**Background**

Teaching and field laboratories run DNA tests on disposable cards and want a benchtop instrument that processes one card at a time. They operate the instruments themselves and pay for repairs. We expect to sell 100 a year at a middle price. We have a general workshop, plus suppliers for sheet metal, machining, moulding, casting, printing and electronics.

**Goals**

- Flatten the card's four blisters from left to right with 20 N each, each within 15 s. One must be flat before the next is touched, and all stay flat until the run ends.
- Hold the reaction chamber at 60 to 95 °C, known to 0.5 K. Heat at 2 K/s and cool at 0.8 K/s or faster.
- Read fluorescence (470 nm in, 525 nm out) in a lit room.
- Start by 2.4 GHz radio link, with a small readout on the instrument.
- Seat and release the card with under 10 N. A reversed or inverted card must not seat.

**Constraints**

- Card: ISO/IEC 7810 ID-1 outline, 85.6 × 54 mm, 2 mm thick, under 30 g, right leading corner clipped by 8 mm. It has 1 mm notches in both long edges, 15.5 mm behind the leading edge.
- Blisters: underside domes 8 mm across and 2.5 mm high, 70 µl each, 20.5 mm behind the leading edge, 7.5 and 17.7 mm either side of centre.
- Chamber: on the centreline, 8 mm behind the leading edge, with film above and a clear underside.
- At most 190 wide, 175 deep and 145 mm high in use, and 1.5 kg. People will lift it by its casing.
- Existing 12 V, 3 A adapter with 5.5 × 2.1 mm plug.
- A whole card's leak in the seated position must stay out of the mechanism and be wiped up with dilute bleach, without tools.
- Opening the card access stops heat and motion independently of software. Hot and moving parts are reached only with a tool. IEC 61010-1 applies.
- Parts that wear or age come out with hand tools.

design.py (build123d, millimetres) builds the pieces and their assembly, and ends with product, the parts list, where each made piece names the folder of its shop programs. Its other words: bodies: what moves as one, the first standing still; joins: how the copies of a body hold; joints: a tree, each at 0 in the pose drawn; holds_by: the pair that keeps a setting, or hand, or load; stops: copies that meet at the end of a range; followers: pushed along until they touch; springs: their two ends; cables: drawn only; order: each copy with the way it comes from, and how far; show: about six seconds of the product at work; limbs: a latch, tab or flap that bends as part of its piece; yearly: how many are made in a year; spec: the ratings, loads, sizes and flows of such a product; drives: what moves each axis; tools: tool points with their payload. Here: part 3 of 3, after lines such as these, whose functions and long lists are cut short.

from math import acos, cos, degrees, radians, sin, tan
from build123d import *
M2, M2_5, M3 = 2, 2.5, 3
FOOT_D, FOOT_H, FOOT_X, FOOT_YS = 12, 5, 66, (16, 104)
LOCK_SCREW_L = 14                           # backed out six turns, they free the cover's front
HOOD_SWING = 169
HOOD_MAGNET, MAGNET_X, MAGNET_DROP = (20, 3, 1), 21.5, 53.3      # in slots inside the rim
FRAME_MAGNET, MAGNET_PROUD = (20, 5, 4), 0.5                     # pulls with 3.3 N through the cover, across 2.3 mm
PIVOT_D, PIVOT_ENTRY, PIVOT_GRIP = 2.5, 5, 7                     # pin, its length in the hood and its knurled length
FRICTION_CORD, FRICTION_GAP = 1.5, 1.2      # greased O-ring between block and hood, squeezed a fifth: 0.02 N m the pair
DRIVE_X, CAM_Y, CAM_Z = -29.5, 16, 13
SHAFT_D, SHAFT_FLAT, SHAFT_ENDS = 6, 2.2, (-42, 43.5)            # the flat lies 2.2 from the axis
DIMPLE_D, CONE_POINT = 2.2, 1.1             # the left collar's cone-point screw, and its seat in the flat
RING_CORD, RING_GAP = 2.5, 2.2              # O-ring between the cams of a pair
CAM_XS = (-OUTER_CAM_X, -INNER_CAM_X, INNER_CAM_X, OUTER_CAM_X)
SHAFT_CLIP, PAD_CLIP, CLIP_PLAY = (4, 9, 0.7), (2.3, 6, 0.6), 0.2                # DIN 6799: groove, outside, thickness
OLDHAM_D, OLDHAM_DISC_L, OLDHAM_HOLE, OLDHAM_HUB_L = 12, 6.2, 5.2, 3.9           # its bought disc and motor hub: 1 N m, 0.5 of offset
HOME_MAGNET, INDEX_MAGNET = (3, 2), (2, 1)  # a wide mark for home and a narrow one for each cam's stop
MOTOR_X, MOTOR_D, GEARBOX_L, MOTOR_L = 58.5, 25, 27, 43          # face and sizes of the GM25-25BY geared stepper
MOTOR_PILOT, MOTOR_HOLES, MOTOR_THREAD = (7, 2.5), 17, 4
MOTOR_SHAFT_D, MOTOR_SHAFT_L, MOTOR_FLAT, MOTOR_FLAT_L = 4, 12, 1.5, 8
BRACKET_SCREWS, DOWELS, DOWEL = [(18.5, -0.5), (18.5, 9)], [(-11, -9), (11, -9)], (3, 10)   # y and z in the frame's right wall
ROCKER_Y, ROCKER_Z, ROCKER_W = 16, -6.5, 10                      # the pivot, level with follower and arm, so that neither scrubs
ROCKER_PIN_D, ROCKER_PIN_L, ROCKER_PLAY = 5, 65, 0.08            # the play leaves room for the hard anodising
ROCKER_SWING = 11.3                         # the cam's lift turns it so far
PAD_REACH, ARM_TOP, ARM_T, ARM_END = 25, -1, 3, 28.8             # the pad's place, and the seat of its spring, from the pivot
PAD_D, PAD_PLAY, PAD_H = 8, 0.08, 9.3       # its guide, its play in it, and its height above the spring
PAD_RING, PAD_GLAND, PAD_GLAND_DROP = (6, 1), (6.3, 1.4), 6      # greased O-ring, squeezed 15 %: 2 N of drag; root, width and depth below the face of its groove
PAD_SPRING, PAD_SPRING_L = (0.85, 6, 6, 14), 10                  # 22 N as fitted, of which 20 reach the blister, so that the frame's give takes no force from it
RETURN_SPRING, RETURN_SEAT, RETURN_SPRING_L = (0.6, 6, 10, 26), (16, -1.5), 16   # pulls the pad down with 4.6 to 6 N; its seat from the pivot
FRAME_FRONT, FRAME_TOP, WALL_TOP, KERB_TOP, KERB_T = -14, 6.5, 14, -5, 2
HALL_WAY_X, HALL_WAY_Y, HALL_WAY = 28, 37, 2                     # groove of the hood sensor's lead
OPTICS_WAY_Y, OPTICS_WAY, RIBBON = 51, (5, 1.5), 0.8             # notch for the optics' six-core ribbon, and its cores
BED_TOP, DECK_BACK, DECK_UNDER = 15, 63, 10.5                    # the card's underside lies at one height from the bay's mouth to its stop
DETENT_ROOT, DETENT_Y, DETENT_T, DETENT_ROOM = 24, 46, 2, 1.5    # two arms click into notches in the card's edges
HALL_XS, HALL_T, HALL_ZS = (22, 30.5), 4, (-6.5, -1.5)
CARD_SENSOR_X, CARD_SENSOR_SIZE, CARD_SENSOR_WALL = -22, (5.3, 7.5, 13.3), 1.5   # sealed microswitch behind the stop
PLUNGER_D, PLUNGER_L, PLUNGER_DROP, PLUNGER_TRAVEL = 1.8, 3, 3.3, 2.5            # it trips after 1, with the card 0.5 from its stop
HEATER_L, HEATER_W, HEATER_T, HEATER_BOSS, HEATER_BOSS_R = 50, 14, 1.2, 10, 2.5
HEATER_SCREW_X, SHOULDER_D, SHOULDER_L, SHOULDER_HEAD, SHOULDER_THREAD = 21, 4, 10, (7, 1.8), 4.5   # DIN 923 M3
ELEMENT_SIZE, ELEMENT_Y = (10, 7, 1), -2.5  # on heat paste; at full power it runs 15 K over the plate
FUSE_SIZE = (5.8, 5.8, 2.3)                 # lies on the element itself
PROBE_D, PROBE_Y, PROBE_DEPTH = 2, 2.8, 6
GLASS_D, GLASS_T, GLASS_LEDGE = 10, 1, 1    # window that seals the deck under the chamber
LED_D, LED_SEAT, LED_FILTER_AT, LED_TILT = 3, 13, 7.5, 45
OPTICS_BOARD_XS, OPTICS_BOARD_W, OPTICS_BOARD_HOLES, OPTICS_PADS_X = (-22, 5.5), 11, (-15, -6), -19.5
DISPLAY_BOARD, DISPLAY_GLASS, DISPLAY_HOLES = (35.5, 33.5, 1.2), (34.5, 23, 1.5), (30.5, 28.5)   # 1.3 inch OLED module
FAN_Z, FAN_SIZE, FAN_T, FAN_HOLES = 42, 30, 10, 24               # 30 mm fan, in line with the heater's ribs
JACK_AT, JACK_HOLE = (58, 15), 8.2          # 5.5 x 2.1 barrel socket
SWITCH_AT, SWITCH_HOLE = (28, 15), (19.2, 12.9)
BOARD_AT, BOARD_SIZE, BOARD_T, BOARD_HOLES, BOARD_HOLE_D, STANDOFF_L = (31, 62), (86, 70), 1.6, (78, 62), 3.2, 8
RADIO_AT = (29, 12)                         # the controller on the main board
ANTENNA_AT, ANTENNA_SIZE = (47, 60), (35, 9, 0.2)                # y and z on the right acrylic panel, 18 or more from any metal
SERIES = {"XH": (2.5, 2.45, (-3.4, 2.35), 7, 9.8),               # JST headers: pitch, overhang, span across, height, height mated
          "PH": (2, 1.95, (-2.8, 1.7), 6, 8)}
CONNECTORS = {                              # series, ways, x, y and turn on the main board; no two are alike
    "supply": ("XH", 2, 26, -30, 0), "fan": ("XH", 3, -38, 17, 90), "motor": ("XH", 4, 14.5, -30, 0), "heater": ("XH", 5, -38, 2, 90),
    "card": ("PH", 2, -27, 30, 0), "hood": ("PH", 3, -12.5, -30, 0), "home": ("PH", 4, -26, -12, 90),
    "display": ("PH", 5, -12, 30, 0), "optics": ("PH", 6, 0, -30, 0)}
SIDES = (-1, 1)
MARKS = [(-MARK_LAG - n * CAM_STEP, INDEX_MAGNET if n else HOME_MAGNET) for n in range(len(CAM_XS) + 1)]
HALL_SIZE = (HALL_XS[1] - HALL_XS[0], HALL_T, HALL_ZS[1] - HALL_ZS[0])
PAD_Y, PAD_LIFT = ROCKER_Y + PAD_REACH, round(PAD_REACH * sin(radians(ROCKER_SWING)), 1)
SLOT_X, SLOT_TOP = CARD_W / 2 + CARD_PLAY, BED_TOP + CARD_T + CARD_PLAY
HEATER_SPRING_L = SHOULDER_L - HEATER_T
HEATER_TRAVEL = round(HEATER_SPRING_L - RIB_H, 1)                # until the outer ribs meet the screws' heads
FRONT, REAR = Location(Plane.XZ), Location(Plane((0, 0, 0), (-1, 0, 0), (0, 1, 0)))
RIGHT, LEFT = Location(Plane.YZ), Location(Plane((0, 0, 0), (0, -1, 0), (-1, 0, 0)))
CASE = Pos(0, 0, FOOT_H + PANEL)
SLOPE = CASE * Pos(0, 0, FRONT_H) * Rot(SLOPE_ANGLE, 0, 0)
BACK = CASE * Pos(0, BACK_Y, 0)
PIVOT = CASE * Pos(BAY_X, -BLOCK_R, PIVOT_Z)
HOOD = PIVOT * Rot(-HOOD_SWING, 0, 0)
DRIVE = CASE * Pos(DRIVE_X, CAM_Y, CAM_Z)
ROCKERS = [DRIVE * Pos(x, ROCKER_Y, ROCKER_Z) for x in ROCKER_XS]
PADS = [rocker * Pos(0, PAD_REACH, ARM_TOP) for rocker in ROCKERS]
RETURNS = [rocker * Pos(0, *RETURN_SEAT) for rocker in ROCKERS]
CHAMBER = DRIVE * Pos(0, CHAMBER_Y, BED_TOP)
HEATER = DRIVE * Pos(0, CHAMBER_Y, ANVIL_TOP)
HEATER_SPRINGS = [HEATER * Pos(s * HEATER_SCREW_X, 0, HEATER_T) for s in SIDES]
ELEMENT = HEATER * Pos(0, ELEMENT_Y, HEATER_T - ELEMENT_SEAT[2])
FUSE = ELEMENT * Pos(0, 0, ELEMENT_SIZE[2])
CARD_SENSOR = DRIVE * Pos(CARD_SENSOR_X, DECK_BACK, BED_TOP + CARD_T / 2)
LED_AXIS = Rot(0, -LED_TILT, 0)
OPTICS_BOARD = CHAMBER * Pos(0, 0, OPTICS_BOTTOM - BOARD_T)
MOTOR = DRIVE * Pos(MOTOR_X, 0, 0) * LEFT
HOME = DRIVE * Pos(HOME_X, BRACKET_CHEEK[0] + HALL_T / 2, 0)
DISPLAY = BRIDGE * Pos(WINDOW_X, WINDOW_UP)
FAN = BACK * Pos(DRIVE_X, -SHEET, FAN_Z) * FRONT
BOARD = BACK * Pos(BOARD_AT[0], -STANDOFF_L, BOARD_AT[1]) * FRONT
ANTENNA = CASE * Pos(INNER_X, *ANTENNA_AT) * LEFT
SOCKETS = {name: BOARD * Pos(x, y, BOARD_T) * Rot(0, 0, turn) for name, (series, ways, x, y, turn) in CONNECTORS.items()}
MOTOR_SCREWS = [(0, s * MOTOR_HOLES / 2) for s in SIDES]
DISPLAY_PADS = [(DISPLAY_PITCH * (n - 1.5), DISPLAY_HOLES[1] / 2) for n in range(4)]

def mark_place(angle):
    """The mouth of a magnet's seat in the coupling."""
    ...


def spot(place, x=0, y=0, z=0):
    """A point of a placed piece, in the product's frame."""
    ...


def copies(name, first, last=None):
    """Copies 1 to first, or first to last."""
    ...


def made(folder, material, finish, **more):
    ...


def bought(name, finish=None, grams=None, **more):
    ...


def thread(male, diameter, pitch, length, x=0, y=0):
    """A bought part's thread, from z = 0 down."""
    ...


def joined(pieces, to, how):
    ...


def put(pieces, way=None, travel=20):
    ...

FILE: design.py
def direction(place, x=0, y=0, z=0):
    """A direction of a placed piece, in the product's frame."""
    return [round(v, 4) for v in (place * Pos(x, y, z)).position - place.position]


def plug_way(name, way=None):
    """The last two corners of a lead: in front of its plug, and on it. Without a way, the lead fills the plug."""
    series, ways = CONNECTORS[name][:2]
    pitch, mated = SERIES[series][0], SERIES[series][-1]
    x = 0 if way is None else pitch * (way - (ways + 1) / 2)
    return [SOCKETS[name] * Pos(x, -0.5, mated + ahead) for ahead in (12, 0)]


def lead(diameter, colour, *route, start="case", end="case"):
    """A lead along straight runs, with bends of 3.6 diameters. A corner is a place, or a point in the case. Its ends may ride on other bodies."""
    points = [(p if isinstance(p, Location) else CASE * Pos(*p)).position for p in route]
    runs = [(b - a).normalized() for a, b in zip(points, points[1:])]
    stations = [(start, points[0], runs[0])]
    for corner, before, after in zip(points[1:], runs, runs[1:]):
        reach = 3.6 * diameter * tan(radians(before.get_angle(after) / 2))
        stations += [(end, corner - before * reach, before), (end, corner + after * reach, after)]
    stations.append((end, points[-1], runs[-1]))
    return {"d": diameter, "finish": f"{colour} plastic",
            "through": [[body, [round(v, 2) for v in at], [round(v, 3) for v in way]] for body, at, way in stations]}


def rising(place, height):
    """A lead's start, and its first corner at that height in the case."""
    return place, (place.position.X, place.position.Y, height)


def level_with(place, name, way=None):
    """A lead that rises from its start to the level of its plug, and runs over to it."""
    ahead, plug = plug_way(name, way)
    return *rising(place, ahead.position.Z - CASE.position.Z), ahead, plug


def forward(place, reach):
    """A lead's start at the heater's front, and its first corner."""
    return place, place * Pos(0, -reach, 0)


def along_floor(y, name, way, height):
    """From the frame's right wall along the base plate, and up to a plug."""
    ahead, plug = plug_way(name, way)
    return (ahead.position.X, CAM_Y + y, height), ahead, plug


def to_optics_plug(x, way):
    """One core of the optics' ribbon, from where it lies on the floor of the frame."""
    y = OPTICS_WAY_Y + RIBBON * (3.5 - way)
    return (DRIVE_X + x, CAM_Y + y, RIBBON / 2), *along_floor(y, "optics", way, RIBBON / 2)


ABOVE, BELOW, AHEAD, BEHIND, FROM_LEFT, FROM_RIGHT = (0, 0, 1), (0, 0, -1), (0, -1, 0), (0, 1, 0), (-1, 0, 0), (1, 0, 0)
X_AXIS = [1, 0, 0]
PAD_FORCE, SEAL_DRAG = 20, 2                # N on a blister, and in the pad's O-ring
MOTOR_TORQUE, MOTOR_PEAK = 0.6, 0.75        # N m: what the gearbox bears, and the pull-out of 3.8 mN m at 340 full steps a second x 377 x 0.53
BLACK, WHITE, GLOSS_BLACK, BLACK_ANODISED = "#26262a plastic", "white plastic", "#111114 plastic", "black anodised"
STEPPER = "geared stepper motor GM25-25BY, 25 mm, 377:1 steel spur gears, bipolar, 12 V 0.2 A, 0.6 N m"
OLDHAM = "Oldham coupling 12 mm, 1 N m, acetal disc and aluminium hub with 4 mm bore"
BEARING = "flanged ball bearing F686ZZ 6 x 13 x 5"
OLED = "OLED display module 1.3 inch, 128 x 64, I2C, 3.3 V 30 mA"
BLOWER = "axial fan 30 x 30 x 10 with brushless motor, 12 V 1 W"
MICROSWITCH = "sealed long-stroke microswitch with lead, 13.3 x 5.3, 1.5 N, 12 V 0.1 A"
HALL = "potted Hall sensor with lead, open drain, 3.3 V"
JST = {"XH": ("B{}B-XH-A, 3 A", "XHP-{}, 3 A"), "PH": ("B{}B-PH-K, 2 A", "PHR-{}, 2 A")}
ALL_SOCKETS, ALL_PLUGS = ([f"{name.title()} {half}-1" for name in CONNECTORS] for half in ("socket", "plug"))
STATIONS = range(1, len(CAM_XS) + 1)
JACK_BACK = BACK * Pos(JACK_AT[0], -13, JACK_AT[1]) * REAR
SWITCH_BACK = BACK * Pos(SWITCH_AT[0], -17, SWITCH_AT[1]) * REAR
ELEMENT_LEADS = [ELEMENT * Pos(s * 4, -ELEMENT_SIZE[1] / 2, ELEMENT_SIZE[2]) for s in SIDES]
FUSE_LEADS = [FUSE * Pos(s * 1.5, -FUSE_SIZE[1] / 2, FUSE_SIZE[2] / 2) for s in SIDES]
COAX_SOCKET = BOARD * Pos(RADIO_AT[0] + 4.5, RADIO_AT[1] - 6, BOARD_T + 2)

product = {
    "name": "Benchtop DNA processing instrument",
    "yearly": 100,
    "pieces": {
        "Cover": made("cover", "stainless steel 304", "stainless steel"),
        "Cover lug": made("cover_lug", "stainless steel 304", "stainless steel"),
        "End panel": made("end_panel", "acrylic", GLOSS_BLACK),
        "Base plate": made("base_plate", "acrylic", GLOSS_BLACK),
        "Display bridge": made("display_bridge", "aluminium 5052-H32", BLACK_ANODISED),
        "Rear panel": made("rear_panel", "steel DC01", "black paint"),
        "Post": made("post", "aluminium 6061-T6", "aluminium"),
        "Top rail": made("top_rail", "aluminium 6061-T6", "aluminium"),
        "Cover leaf": made("cover_leaf", "PA12", WHITE),
        "Hood": made("hood", "PA12", BLACK),
        "Pivot block": made("pivot_block", "PA12", WHITE),
        "Pivot pin": made("pivot_pin", "brass C360", "brass"),
        "Drive frame": made("drive_frame", "PA12", BLACK),
        "Deck": made("deck", "PA12", BLACK),  # vapour-smoothed, so that it soaks up no leak
        "Bed": made("bed", "acetal (POM)", BLACK),
        "Bay liner": made("bay_liner", "PA12", BLACK),
        "Camshaft": made("camshaft", "stainless steel 303", "stainless steel"),
        **{f"Cam {n}": made(f"cam_{n}", "acetal (POM)", WHITE) for n in STATIONS},
        "Spacer": made("spacer", "acetal (POM)", BLACK),
        "Sleeve": made("sleeve", "acetal (POM)", WHITE),
        "Collar": made("collar", "stainless steel 303", "stainless steel"),
        "Coupling": made("coupling", "stainless steel 303", "stainless steel"),
        "Motor bracket": made("motor_bracket", "PA12", BLACK),
        "Rocker": made("rocker", "aluminium 6061-T6", BLACK_ANODISED),
        "Pad": made("pad", "stainless steel 303", "stainless steel"),
        "Pad stem": made("pad_stem", "stainless steel 303", "stainless steel"),
        "Pad spring": made("pad_spring", "stainless steel 304", "stainless steel"),
        "Return spring": made("return_spring", "stainless steel 304", "stainless steel"),
        "Heater spring": made("heater_spring", "stainless steel 304", "stainless steel"),
        "Anvil": made("anvil", "phenolic laminate", BLACK),
        "Heater plate": made("heater_plate", "aluminium 6061-T6", BLACK_ANODISED),
        "Clamp strap": made("clamp_strap", "stainless steel 304", "stainless steel"),
        "Clamp cushion": made("clamp_cushion", "silicone", "#a8442e plastic"),
        "Optics holder": made("optics_holder", "PA12", BLACK),
        "Optics board": made("optics_board", "FR4", BLACK),
        "Main board": made("main_board", "FR4", "green plastic"),

        "Motor": bought(STEPPER, "zinc steel", 77.5, threads=[thread(False, M3, 0.5, MOTOR_THREAD, x, y) for x, y in MOTOR_SCREWS]),
        "Motor shaft": bought(STEPPER, "steel", 1.5),
        "Coupling disc": bought(OLDHAM, BLACK, 0.5),
        "Motor hub": bought(OLDHAM, "aluminium", 1.2,
                            threads=[{**thread(False, M3, 0.5, 0), "from": [0, OLDHAM_D / 2, OLDHAM_HUB_L / 2], "to": [0, MOTOR_SHAFT_D / 2, OLDHAM_HUB_L / 2]}]),
        "Bearing outer ring": bought(BEARING, "steel", 2.3),
        "Bearing inner ring": bought(BEARING, "steel", 0.8),
        "Display board": bought(OLED, "#1c3fa8 plastic", 4),
        "Display glass": bought(OLED, "#14121f plastic", 3),
        "Fan": bought(BLOWER, BLACK, 5),
        "Fan rotor": bought(BLOWER, BLACK, 3),
        "Film heater": bought("thick-film heater on alumina 10 x 7, 12 V 18 W, with leads, for clamping on heat paste", WHITE, 0.3),
        "Thermistor": bought("NTC thermistor probe 10 k, interchangeable to 0.2 K, 2 x 6", BLACK, 0.1),
        "Thermal fuse": bought("thermal fuse 150 C in a ceramic case, holding 120 C, 3 A", WHITE, 0.4),
        "Home sensor": bought(HALL, "#9aa3b5 plastic", 0.5),
        "Hood sensor": bought(HALL, "#9aa3b5 plastic", 0.5),
        "Card sensor": bought(MICROSWITCH, BLACK, 0.7),
        "Card plunger": bought(MICROSWITCH, WHITE, 0.02),
        "Antenna": bought("self-adhesive flex antenna 2.4 GHz, 35 x 9, with coaxial lead and U.FL plug", BLACK, 0.5),
        "LED": bought("LED 3", "blue plastic"),
        "Window": bought(f"glass window {GLASS_D} x {GLASS_T}", "clear", 0.2, material="glass"),
        "Excitation filter": bought("glass band-pass filter 470 nm, 3 x 1", "clear", 0.02, material="glass"),
        "Emission filter": bought("glass band-pass filter 525 nm, 5 x 1", "clear", 0.05, material="glass"),
        "Power socket": bought("JACK 5.5x2.1"),
        "Socket nut": bought("ISO4035 M8x1"),
        "Power switch": bought("SWITCH rocker"),
        **{f"{name.title()} socket": bought(f"JST {series} header {JST[series][0].format(ways)}", WHITE, 0.15 * ways) for name, (series, ways, *_) in CONNECTORS.items()},
        **{f"{name.title()} plug": bought(f"JST {series} plug {JST[series][1].format(ways)}", WHITE, 0.1 * ways) for name, (series, ways, *_) in CONNECTORS.items()},
        "Foot": bought(f"FOOT {FOOT_D}x{FOOT_H}"),
        "Hood magnet": bought("neodymium block magnet N42, {} x {} x {}".format(*HOOD_MAGNET), "chrome", 0.45),
        "Frame magnet": bought("neodymium block magnet N42, {} x {} x {}".format(*FRAME_MAGNET), "chrome", 3),
        "Home magnet": bought("MAGNET {}x{}".format(*HOME_MAGNET)),
        "Index magnet": bought("MAGNET {}x{}".format(*INDEX_MAGNET)),
        "Pad ring": bought("ORING {}x{}".format(*PAD_RING), material="rubber EPDM"),
        "Cam ring": bought(f"ORING {SHAFT_D}x{RING_CORD}"),
        "Friction ring": bought(f"ORING {PIVOT_D}x{FRICTION_CORD}"),
        "Rocker pin": bought(f"ISO2338 {ROCKER_PIN_D}x{ROCKER_PIN_L}"),
        "Dowel": bought("ISO2338 {}x{}".format(*DOWEL)),
        "E-clip": bought(f"DIN6799 {SHAFT_CLIP[0]}", flexible=True),
        "Pad clip": bought(f"DIN6799 {PAD_CLIP[0]}", flexible=True),
        "Standoff": bought(f"STANDOFF M3x{STANDOFF_L}"),
        "Cover screw": bought("ISO7045 M2x4", "brass"),
        "Block screw": bought("ISO7045 M2x6", "brass"),
        "Clamp screw": bought("ISO7045 M2x5", "stainless steel"),
        "Block nut": bought("ISO4032 M2"),
        **{name: bought("ISO7045 M2x4") for name in ("Display screw", "Optics board screw")},
        "Heater screw": bought(f"shoulder screw DIN 923 M3 x {SHOULDER_L}", "stainless steel", 1.7, threads=[thread(True, M3, 0.5, SHOULDER_THREAD)]),
        "Set screw": bought("ISO4026 M2.5x3"),
        "Cone screw": bought("cone-point set screw ISO 4027 M2.5 x 4", "blackened steel", 0.1, threads=[thread(True, M2_5, 0.45, 4 - CONE_POINT)]),
        "Coupling screw": bought("ISO4026 M3x4"),
        **{name: bought("ISO10642 M2x6", "stainless steel") for name in ("Deck screw", "Optics screw", "Bridge screw")},
        **{name: bought("ISO7380 M3x6", "stainless steel") for name in ("Board screw", "Motor screw")},
        **{name: bought("ISO7380 M3x8", "stainless steel") for name in ("Base screw", "Side screw", "Leaf screw", "Bracket screw", "Bed screw")},
        "Lock screw": bought(f"ISO7380 M3x{LOCK_SCREW_L}", "stainless steel"),
        "Anvil screw": bought("ISO7380 M3x14", "stainless steel"),
        **{name: bought("ISO7380 M3x16", "stainless steel") for name in ("Liner screw", "Fan screw")},
        **{name: bought("NYLON M3", BLACK) for name in ("Base washer", "Side washer")},
        "Fan nut": bought("ISO10511 M3"),
        "Clinch nut": bought("CLINCH M3"),
        "Frame insert": bought("INSERT M3x4"),
        **{name: bought("INSERT M2x3") for name in ("Leaf insert", "Small insert", "Optics insert")},
    },
    "bodies": {
        "case": ["Base plate-1"],
        "hood": ["Hood-1", *copies("Hood magnet", 2)],
        "camshaft": ["Camshaft-1", "Spacer-1", *[f"Cam {n}-1" for n in STATIONS], *copies("Cam ring", 2), *copies("Sleeve", 2), *copies("Collar", 2),
                     "Set screw-1", "Cone screw-1", *copies("Bearing inner ring", 2), *copies("E-clip", 3), "Coupling-1", *copies("Coupling screw", 2),
                     "Home magnet-1", *copies("Index magnet", 4), "Coupling disc-1", "Motor hub-1", "Motor shaft-1"],
        **{f"rocker {n}": [f"Rocker-{n}", f"Pad spring-{n}"] for n in STATIONS},
        **{f"pad {n}": [f"Pad-{n}", f"Pad stem-{n}", f"Pad ring-{n}", f"Pad clip-{n}"] for n in STATIONS},
        "heater": ["Heater plate-1", "Film heater-1", "Thermistor-1", "Thermal fuse-1", "Clamp cushion-1", "Clamp strap-1", *copies("Clamp screw", 2)],
        "card sensor": ["Card plunger-1"],
        "fan": ["Fan rotor-1"],
    },
    # Screws on acrylic are tightened to 0.15 N m on their washers, which is 8.5 MPa, and get no thread lock: it crazes acrylic.
    # Set screws, block nuts, and the motor's and heater's screws get a drop of medium thread lock.
    "joins": [
        *joined(copies("Foot", 4), "Base plate-1", "glue"),
        ["Antenna-1", "End panel-2", "glue"],
        *joined(copies("Clinch nut", 11) + copies("Standoff", 4), "Rear panel-1", "press"),
        ["Power switch-1", "Rear panel-1", "snap"],  # by its own barbs, which are not drawn
        *joined(ALL_SOCKETS, "Main board-1", "solder"),
        *[[plug, socket, "press"] for plug, socket in zip(ALL_PLUGS, ALL_SOCKETS)],
        *joined(copies("Cover lug", 2), "Cover-1", "weld"),
        *joined(copies("Leaf insert", 2), "Cover leaf-1", "press"),
        *joined(copies("Leaf insert", 3, 4), "Cover leaf-2", "press"),
        *[[f"Pivot pin-{n}", f"Pivot block-{n}", "press"] for n in (1, 2)],
        *joined(copies("Hood magnet", 2), "Hood-1", "glue"),
        *joined(copies("Frame insert", 12) + copies("Small insert", 2) + copies("Bearing outer ring", 2) + copies("Dowel", 2) + ["Rocker pin-1"], "Drive frame-1", "press"),
        *joined(["Frame magnet-1", "Hood sensor-1"], "Drive frame-1", "glue"),
        *[[f"Pad stem-{n}", f"Pad-{n}", "press"] for n in STATIONS],
        *joined(["Home magnet-1", *copies("Index magnet", 4)], "Coupling-1", "glue"),
        ["Home sensor-1", "Motor bracket-1", "glue"],
        *joined(["Card sensor-1", "Window-1"], "Deck-1", "glue"),
        *joined(copies("Optics insert", 4), "Optics holder-1", "press"),
        *joined(["LED-1", "Excitation filter-1", "Emission filter-1"], "Optics holder-1", "glue"),
        ["Thermistor-1", "Heater plate-1", "glue"],  # potted in its well with filled epoxy that bears 150 C
    ],
    "joints": [
        {"name": "hood", "type": "hinge", "on": "case", "moves": "hood", "at": spot(PIVOT), "axis": X_AXIS, "range": [0, HOOD_SWING],
         "holds_by": ["Friction ring-1", "Hood-1"]},  # both rings brake it, and the magnets hold it shut
        {"name": "camshaft", "type": "hinge", "on": "case", "moves": "camshaft", "at": spot(DRIVE), "axis": X_AXIS},
        *[{"name": f"rocker {n}", "type": "hinge", "on": "case", "moves": f"rocker {n}", "at": spot(place), "axis": X_AXIS, "range": [0, ROCKER_SWING]}
          for n, place in zip(STATIONS, ROCKERS)],
        *[{"name": f"pad {n}", "type": "slide", "on": "case", "moves": f"pad {n}", "at": spot(place), "axis": list(ABOVE), "range": [0, PAD_LIFT]}
          for n, place in zip(STATIONS, PADS)],
        {"name": "heater", "type": "slide", "on": "case", "moves": "heater", "at": spot(HEATER), "axis": list(ABOVE), "range": [0, HEATER_TRAVEL]},
        {"name": "card sensor", "type": "slide", "on": "case", "moves": "card sensor", "at": spot(CARD_SENSOR), "axis": list(BEHIND), "range": [0, PLUNGER_TRAVEL]},
        {"name": "fan", "type": "hinge", "on": "case", "moves": "fan", "at": spot(FAN), "axis": [0, 1, 0]},
    ],
    "limbs": [{"name": f"detent {n}", "of": "Deck-1", "at": spot(DRIVE, s * (SLOT_X + DETENT_T / 2), DETENT_ROOT, BED_TOP), "axis": [0, 0, -s], "range": [0, 3],
               "box": [[x, y, z] for x, y, z in zip(sorted((s * (SLOT_X - DETENT_ROOM), s * (SLOT_X + DETENT_T + DETENT_ROOM / 2))),
                                                    (DETENT_ROOT, DETENT_Y + 2), (DECK_UNDER - 1, SLOT_TOP))]} for n, s in enumerate(SIDES, 1)],
    "stops": [
        {"joint": "hood", "at": 0, "between": ["Hood-1", "Cover-1"]},
        {"joint": "hood", "at": HOOD_SWING, "between": ["Hood-1", "Cover-1"]},
        {"joint": "heater", "at": 0, "between": ["Heater plate-1", "Anvil-1"]},
        {"joint": "heater", "at": HEATER_TRAVEL, "between": ["Heater plate-1", "Heater screw-1"]},
    ],
    "followers": [
        *[{"joint": f"rocker {n}", "between": [f"Rocker-{n}", f"Cam {n}-1"], "toward": -1} for n in STATIONS],
        *[{"joint": f"pad {n}", "between": [f"Pad clip-{n}", f"Rocker-{n}"], "toward": 1} for n in STATIONS],
    ],
    "springs": [
        *[{"copy": f"Pad spring-{n}", "from": [f"rocker {n}", spot(place)], "to": [f"pad {n}", spot(place, z=PAD_SPRING_L)]} for n, place in zip(STATIONS, PADS)],
        *[{"copy": f"Return spring-{n}", "from": [f"rocker {n}", spot(place)], "to": ["case", spot(place, z=RETURN_SPRING_L)]} for n, place in zip(STATIONS, RETURNS)],
        *[{"copy": f"Heater spring-{n}", "from": ["heater", spot(place)], "to": ["case", spot(place, z=HEATER_SPRING_L)]} for n, place in enumerate(HEATER_SPRINGS, 1)],
    ],
    "drives": [
        {"joint": "camshaft", "by": ["Motor-1", "Motor shaft-1"], "rated": MOTOR_TORQUE, "peak": MOTOR_PEAK, "speed": 6.8, "brake": False},
        {"joint": "fan", "by": ["Fan-1", "Fan rotor-1"], "rated": 0.0003, "peak": 0.0005, "speed": 54000, "brake": False},
    ],
    "tools": [{"on": "Deck-1", "at": spot(CHAMBER), "payload_kg": 0.03}],
    # 12 V, 3 A: outside adapter, socket, switch (the stop: it cuts every drive), supply plug, 3 A fuse, reverse diode.
    #   Stepper, 0.19 A a phase with both phases on: A4988 driver in full steps, asleep unless the cams turn; motor lead. Fan, 0.08 A: Q2, fan leads.
    #   Film heater, 1.5 A: Q1, heater leads, with the thermal fuse crimped in series. LED, 19 mA: Q3, optics plug.
    # 3.3 V, 0.5 A: switching regulator on the main board, for the controller with its antenna lead, and for
    #   display (I2C), light sensor (I2C, optics plug), thermistor (heater plug; a 16 bit converter reads it against a 0.1 % resistor, to 0.3 K),
    #   home sensor (a run ends with an error if a mark doesn't come at its count of steps), card sensor,
    #   and the hood sensor, which also disables the stepper driver and grounds Q1's gate while the hood is up or the cover is off.
    # Each reading is the difference of two counts, LED on and LED off, so that stray light drops out.
    "cables": [
        lead(1.5, "red", *[JACK_BACK * Pos(2, 0, z) for z in (0, -14)], *[SWITCH_BACK * Pos(-3.5, 0, z) for z in (-10, 0)]),
        lead(1.5, "red", *[SWITCH_BACK * Pos(3.5, 0, z) for z in (0, -20)], *plug_way("supply", 1)),
        lead(1.5, "black", *[JACK_BACK * Pos(-2, 0, z) for z in (0, -18.4)], *plug_way("supply", 2)),
        *[lead(1.1, colour, *[MOTOR * Pos(-MOTOR_D / 2 - 3 - x, 0, -GEARBOX_L - 3 - 2 * way) for x in (0, 9)], *plug_way("motor", way))
          for way, colour in enumerate(("orange", "red", "yellow", "blue"), 1)],
        lead(1.5, "grey", *level_with(HOME * Pos(0, 0, HALL_SIZE[0] / 2), "home")),
        lead(1.5, "grey", *rising(DRIVE * Pos(HALL_WAY_X, FRAME_FRONT + HALL_T / 2, HALL_ZS[0]), 0.9), (DRIVE_X + HALL_WAY_X, CAM_Y + HALL_WAY_Y, 0.9),
             *along_floor(HALL_WAY_Y, "hood", None, 0.9)),
        lead(1.5, "grey", *level_with(CARD_SENSOR * Pos(0, CARD_SENSOR_SIZE[1] / 2, PLUNGER_DROP), "card")),
        *[lead(RIBBON, colour, *rising(OPTICS_BOARD * Pos(OPTICS_PADS_X, SERIES["PH"][0] * (2.5 - way), 0), RIBBON / 2), *to_optics_plug(0, way))
          for way, colour in enumerate(("yellow", "green", "black", "red"), 1)],
        *[lead(RIBBON, colour, *[CHAMBER * LED_AXIS * Pos(x, 0, -LED_SEAT - 5 - z) for z in (0, 3)], *to_optics_plug(24 + 2 * x, way))
          for colour, x, way in (("blue", -1.25, 5), ("white", 1.25, 6))],
        lead(1.2, "red", FUSE_LEADS[1], *level_with(FUSE_LEADS[1] * Pos(0, -13, 0), "heater", 1), start="heater"),
        lead(1.2, "red", *forward(FUSE_LEADS[0], 7), *[ELEMENT * Pos(x, -10, 14) for x in (-4, 7)], *reversed(forward(ELEMENT_LEADS[1], 6.4)), start="heater", end="heater"),
        lead(1.2, "black", ELEMENT_LEADS[0], *level_with(ELEMENT_LEADS[0] * Pos(0, -12.4, 0), "heater", 2), start="heater"),
        *[lead(0.8, "white", *level_with(HEATER * Pos(x, PROBE_Y, HEATER_T), "heater", way), start="heater") for x, way in ((0.45, 4), (-0.45, 5))],
        *[lead(1, colour, *rising(FAN * Pos(x, FAN_SIZE / 2, FAN_T / 2), z), (DRIVE_X + x, 65.6, z), *plug_way("fan", way))
          for colour, x, way, z in (("red", 8, 1, 76.5), ("black", 6.5, 2, 79))],
        *[lead(1.1, colour, *[DISPLAY * Pos(x, y, -DISPLAY_BOARD[2] - z) for z in (0, 13)], *plug_way("display", way))
          for way, (colour, (x, y)) in enumerate(zip(("black", "red", "yellow", "green"), DISPLAY_PADS), 1)],
        lead(1.1, "black", *[ANTENNA * Pos(0, 0, ANTENNA_SIZE[2] + z) for z in (0, 8)], *[COAX_SOCKET * Pos(0, 0, z) for z in (12, 0)]),
    ],
    "order": [
        put("Base plate-1"),
        {"group": "drive", "steps": [
            put("Drive frame-1"),
            put(copies("Frame insert", 4) + copies("Frame insert", 11, 12) + copies("Small insert", 2), ABOVE, 30),
            put(copies("Frame insert", 5, 8), BELOW),
            put(copies("Frame insert", 9, 10) + copies("Dowel", 2), FROM_RIGHT),
            put(["Frame magnet-1", "Hood sensor-1"], AHEAD),
            # The stack is built up against its clip; the cone screw, as it seats in its dimple, draws the last collar home against the rings
            {"group": "cam stack", "steps": [
                put("Camshaft-1"),
                put("E-clip-3", ABOVE),
                put("Collar-2", FROM_LEFT, 80),
                put("Set screw-1", ABOVE),
                *[put(piece, FROM_LEFT, 80) for piece in ("Sleeve-2", "Cam 4-1", "Cam ring-2", "Cam 3-1", "Spacer-1", "Cam 2-1", "Cam ring-1",
                                                          "Cam 1-1", "Sleeve-1", "Collar-1")],
                put("Cone screw-1", ABOVE)]},
            # The frame lies on its back for these steps, so that each part rests in its seat, and no spring acts until the bed goes on
            put("@cam stack", BELOW, 25),
            put(["Bearing outer ring-1", "Bearing inner ring-1"], FROM_LEFT),
            put(["Bearing outer ring-2", "Bearing inner ring-2"], FROM_RIGHT),
            put(copies("E-clip", 2), ABOVE),
            *[step for n in STATIONS for step in (
                {"group": f"rocker {n}", "steps": [
                    {"group": f"pad {n}", "steps": [put(f"Pad-{n}"), put(f"Pad stem-{n}", BELOW), put(f"Pad ring-{n}", ABOVE, 10)]},
                    put(f"Rocker-{n}"),
                    put(f"Pad spring-{n}", ABOVE),
                    put(f"@pad {n}", ABOVE, 25),
                    put(f"Pad clip-{n}", BEHIND, 10)]},
                put(f"@rocker {n}", BELOW, 30))],
            put("Rocker pin-1", FROM_LEFT, 75),
            {"group": "coupling", "steps": [
                put("Coupling-1"),
                *[put(magnet, direction(RIGHT * mark_place(angle), z=1), 5) for magnet, (angle, _) in zip(["Home magnet-1", *copies("Index magnet", 4)], MARKS)]]},
            put("@coupling", FROM_RIGHT),
            put("Coupling screw-1", ABOVE),
            {"group": "motor", "steps": [
                put("Motor bracket-1"),
                put("Home sensor-1", ABOVE),
                put(["Motor-1", "Motor shaft-1"], FROM_RIGHT),
                put(copies("Motor screw", 2), FROM_LEFT, 25),
                put(["Motor hub-1", "Coupling disc-1"], FROM_LEFT, 25)]},
            put("@motor", FROM_RIGHT),
            put(copies("Bracket screw", 2), FROM_RIGHT),
            put("Coupling screw-2", ABOVE),
            put(copies("Return spring", 4), ABOVE, 25),
            put("Bed-1", ABOVE),  # over the greased pads, which their springs hold upright on the arms
            put(copies("Bed screw", 2), ABOVE),
            {"group": "deck", "steps": [
                put("Optics holder-1"),
                put(copies("Optics insert", 2), ABOVE),
                put(copies("Optics insert", 3, 4) + ["Emission filter-1"], BELOW),
                put("Excitation filter-1", direction(LED_AXIS, z=-1)),
                put("LED-1", direction(LED_AXIS, z=-1)),
                put("Optics board-1", BELOW),
                put(copies("Optics board screw", 2), BELOW),
                put("Deck-1", ABOVE),
                put(copies("Optics screw", 2) + ["Window-1"], ABOVE),
                put(["Card sensor-1", "Card plunger-1"], ABOVE)]},
            put("@deck", ABOVE, 30),  # onto a bead of silicone along the bed's front and rear edges
            put(copies("Deck screw", 2), ABOVE),

            {"group": "heater", "steps": [
                put("Anvil-1"),
                put("Heater plate-1", ABOVE),
                put(["Film heater-1", "Thermistor-1"], ABOVE),
                *[put(piece, ABOVE) for piece in ("Thermal fuse-1", "Clamp cushion-1", "Clamp strap-1", copies("Clamp screw", 2))],
                put(copies("Heater spring", 2), ABOVE),
                put(copies("Heater screw", 2), ABOVE)]},
            put("@heater", ABOVE),
            put(copies("Anvil screw", 2), ABOVE),
            put("Bay liner-1", ABOVE),
            put(copies("Liner screw", 2), ABOVE, 25)]},
        put("@drive", ABOVE),
        put(copies("Base washer", 4), BELOW),
        put(copies("Base screw", 4), BELOW),
        {"group": "rear", "steps": [
            put("Rear panel-1"),
            put(copies("Clinch nut", 4), AHEAD),
            put(copies("Clinch nut", 5, 6), FROM_RIGHT, 10),
            put(copies("Clinch nut", 7, 8), FROM_LEFT, 10),
            put(copies("Clinch nut", 9, 11), ABOVE, 8),
            put(copies("Standoff", 4), BEHIND),
            put(["Power socket-1", "Power switch-1"], BEHIND, 25),
            put("Socket nut-1", AHEAD),
            put(["Fan-1", "Fan rotor-1"], AHEAD),
            put(copies("Fan screw", 4), BEHIND),
            put(copies("Fan nut", 4), AHEAD),
            {"group": "board", "steps": [put("Main board-1"), put(ALL_SOCKETS, AHEAD)]},
            put("@board", AHEAD),
            put(copies("Board screw", 4), AHEAD),
            *[step for n in (1, 2) for step in (
                {"group": f"leaf {n}", "steps": [
                    put(f"Cover leaf-{n}"),
                    put(copies("Leaf insert", 2 * n - 1, 2 * n), ABOVE)]},
                put(f"@leaf {n}", BEHIND))],
            put(copies("Leaf screw", 4), BEHIND)]},
        put("@rear", BEHIND, 50),
        put(copies("Post", 2), ABOVE, 60),
        put(copies("Base washer", 5, 9), BELOW),
        put(copies("Base screw", 5, 9), BELOW),
        put("End panel-1", FROM_LEFT),
        {"group": "right panel", "steps": [put("End panel-2"), put("Antenna-1", FROM_LEFT)]},
        put("@right panel", FROM_RIGHT),
        put(copies("Side washer", 2, 3), FROM_LEFT),
        put(copies("Side screw", 2, 3), FROM_LEFT),
        put(copies("Side washer", 5, 6), FROM_RIGHT),
        put(copies("Side screw", 5, 6), FROM_RIGHT),
        put(ALL_PLUGS, AHEAD, 10),
        put("Top rail-1", ABOVE),
        *[put(f"Side {piece}-{n}", way) for n, way in ((1, FROM_LEFT), (4, FROM_RIGHT)) for piece in ("washer", "screw")],
        {"group": "display", "steps": [
            put("Display bridge-1"),
            put(["Display board-1", "Display glass-1"], direction(SLOPE, z=-1)),
            put(copies("Display screw", 4), direction(SLOPE, z=-1))]},
        put("@display", direction(SLOPE, z=1)),
        put(copies("Bridge screw", 2), direction(SLOPE, z=1)),
        {"group": "lid", "steps": [
            {"group": "weldment", "steps": [put("Cover-1"), put(copies("Cover lug", 2), BEHIND, 10)]},
            put("@weldment"),
            {"group": "hood", "steps": [
                put("Hood-1"),
                {"put": copies("Hood magnet", 2), "path": [direction(HOOD, z=6), direction(HOOD, y=15)]},
                *[put(f"{piece}-{n}", way) for n, way in ((1, FROM_LEFT), (2, FROM_RIGHT)) for piece in ("Friction ring", "Pivot block", "Pivot pin")]]},
            put("@hood", AHEAD),
            put(copies("Block screw", 2), AHEAD),
            put(copies("Block nut", 2), BEHIND, 10)]},
        put("@lid", direction(SLOPE, z=1), 60),
        put(copies("Cover screw", 4), ABOVE),
        *[put(piece, way) for n, way in ((1, FROM_LEFT), (2, FROM_RIGHT)) for piece in (f"Side washer-{6 + n}", f"Lock screw-{n}")],
        put(copies("Foot", 4), BELOW),
    ],
    "show": [
        {"move": {"camshaft": 360, "fan": 720}, "seconds": 2.2, "steady": True},
        {"move": {"hood": HOOD_SWING}, "seconds": 0.9},
        {"move": {"camshaft": 720, "fan": 1440}, "seconds": 2.2},
        {"move": {"hood": 0}, "seconds": 0.9},
    ],
    "spec": {
        "size": [167, None, None], "volts": 12, "watts": 26, "hot": {"Heater plate-1": 95, "Film heater-1": 110},
        "grams": 1200,
        "work": [{"drive": "camshaft", "by": "motor", "out": f"pad {n}", "travel": PAD_LIFT, "newtons": PAD_FORCE + SEAL_DRAG, "rated": 1000 * MOTOR_TORQUE}
                 for n in STATIONS],
        "loads": [*[{"on": f"Pad-{n}", "newtons": PAD_FORCE, "way": direction(place, z=-1), "at": spot(place, z=PAD_SPRING_L + PAD_H)} for n, place in zip(STATIONS, PADS)],
                  {"on": "Anvil-1", "newtons": len(PADS) * PAD_FORCE, "way": list(ABOVE), "at": spot(DRIVE, 0, ROCKER_Y + PAD_REACH, SLOT_TOP)}],
    },
}
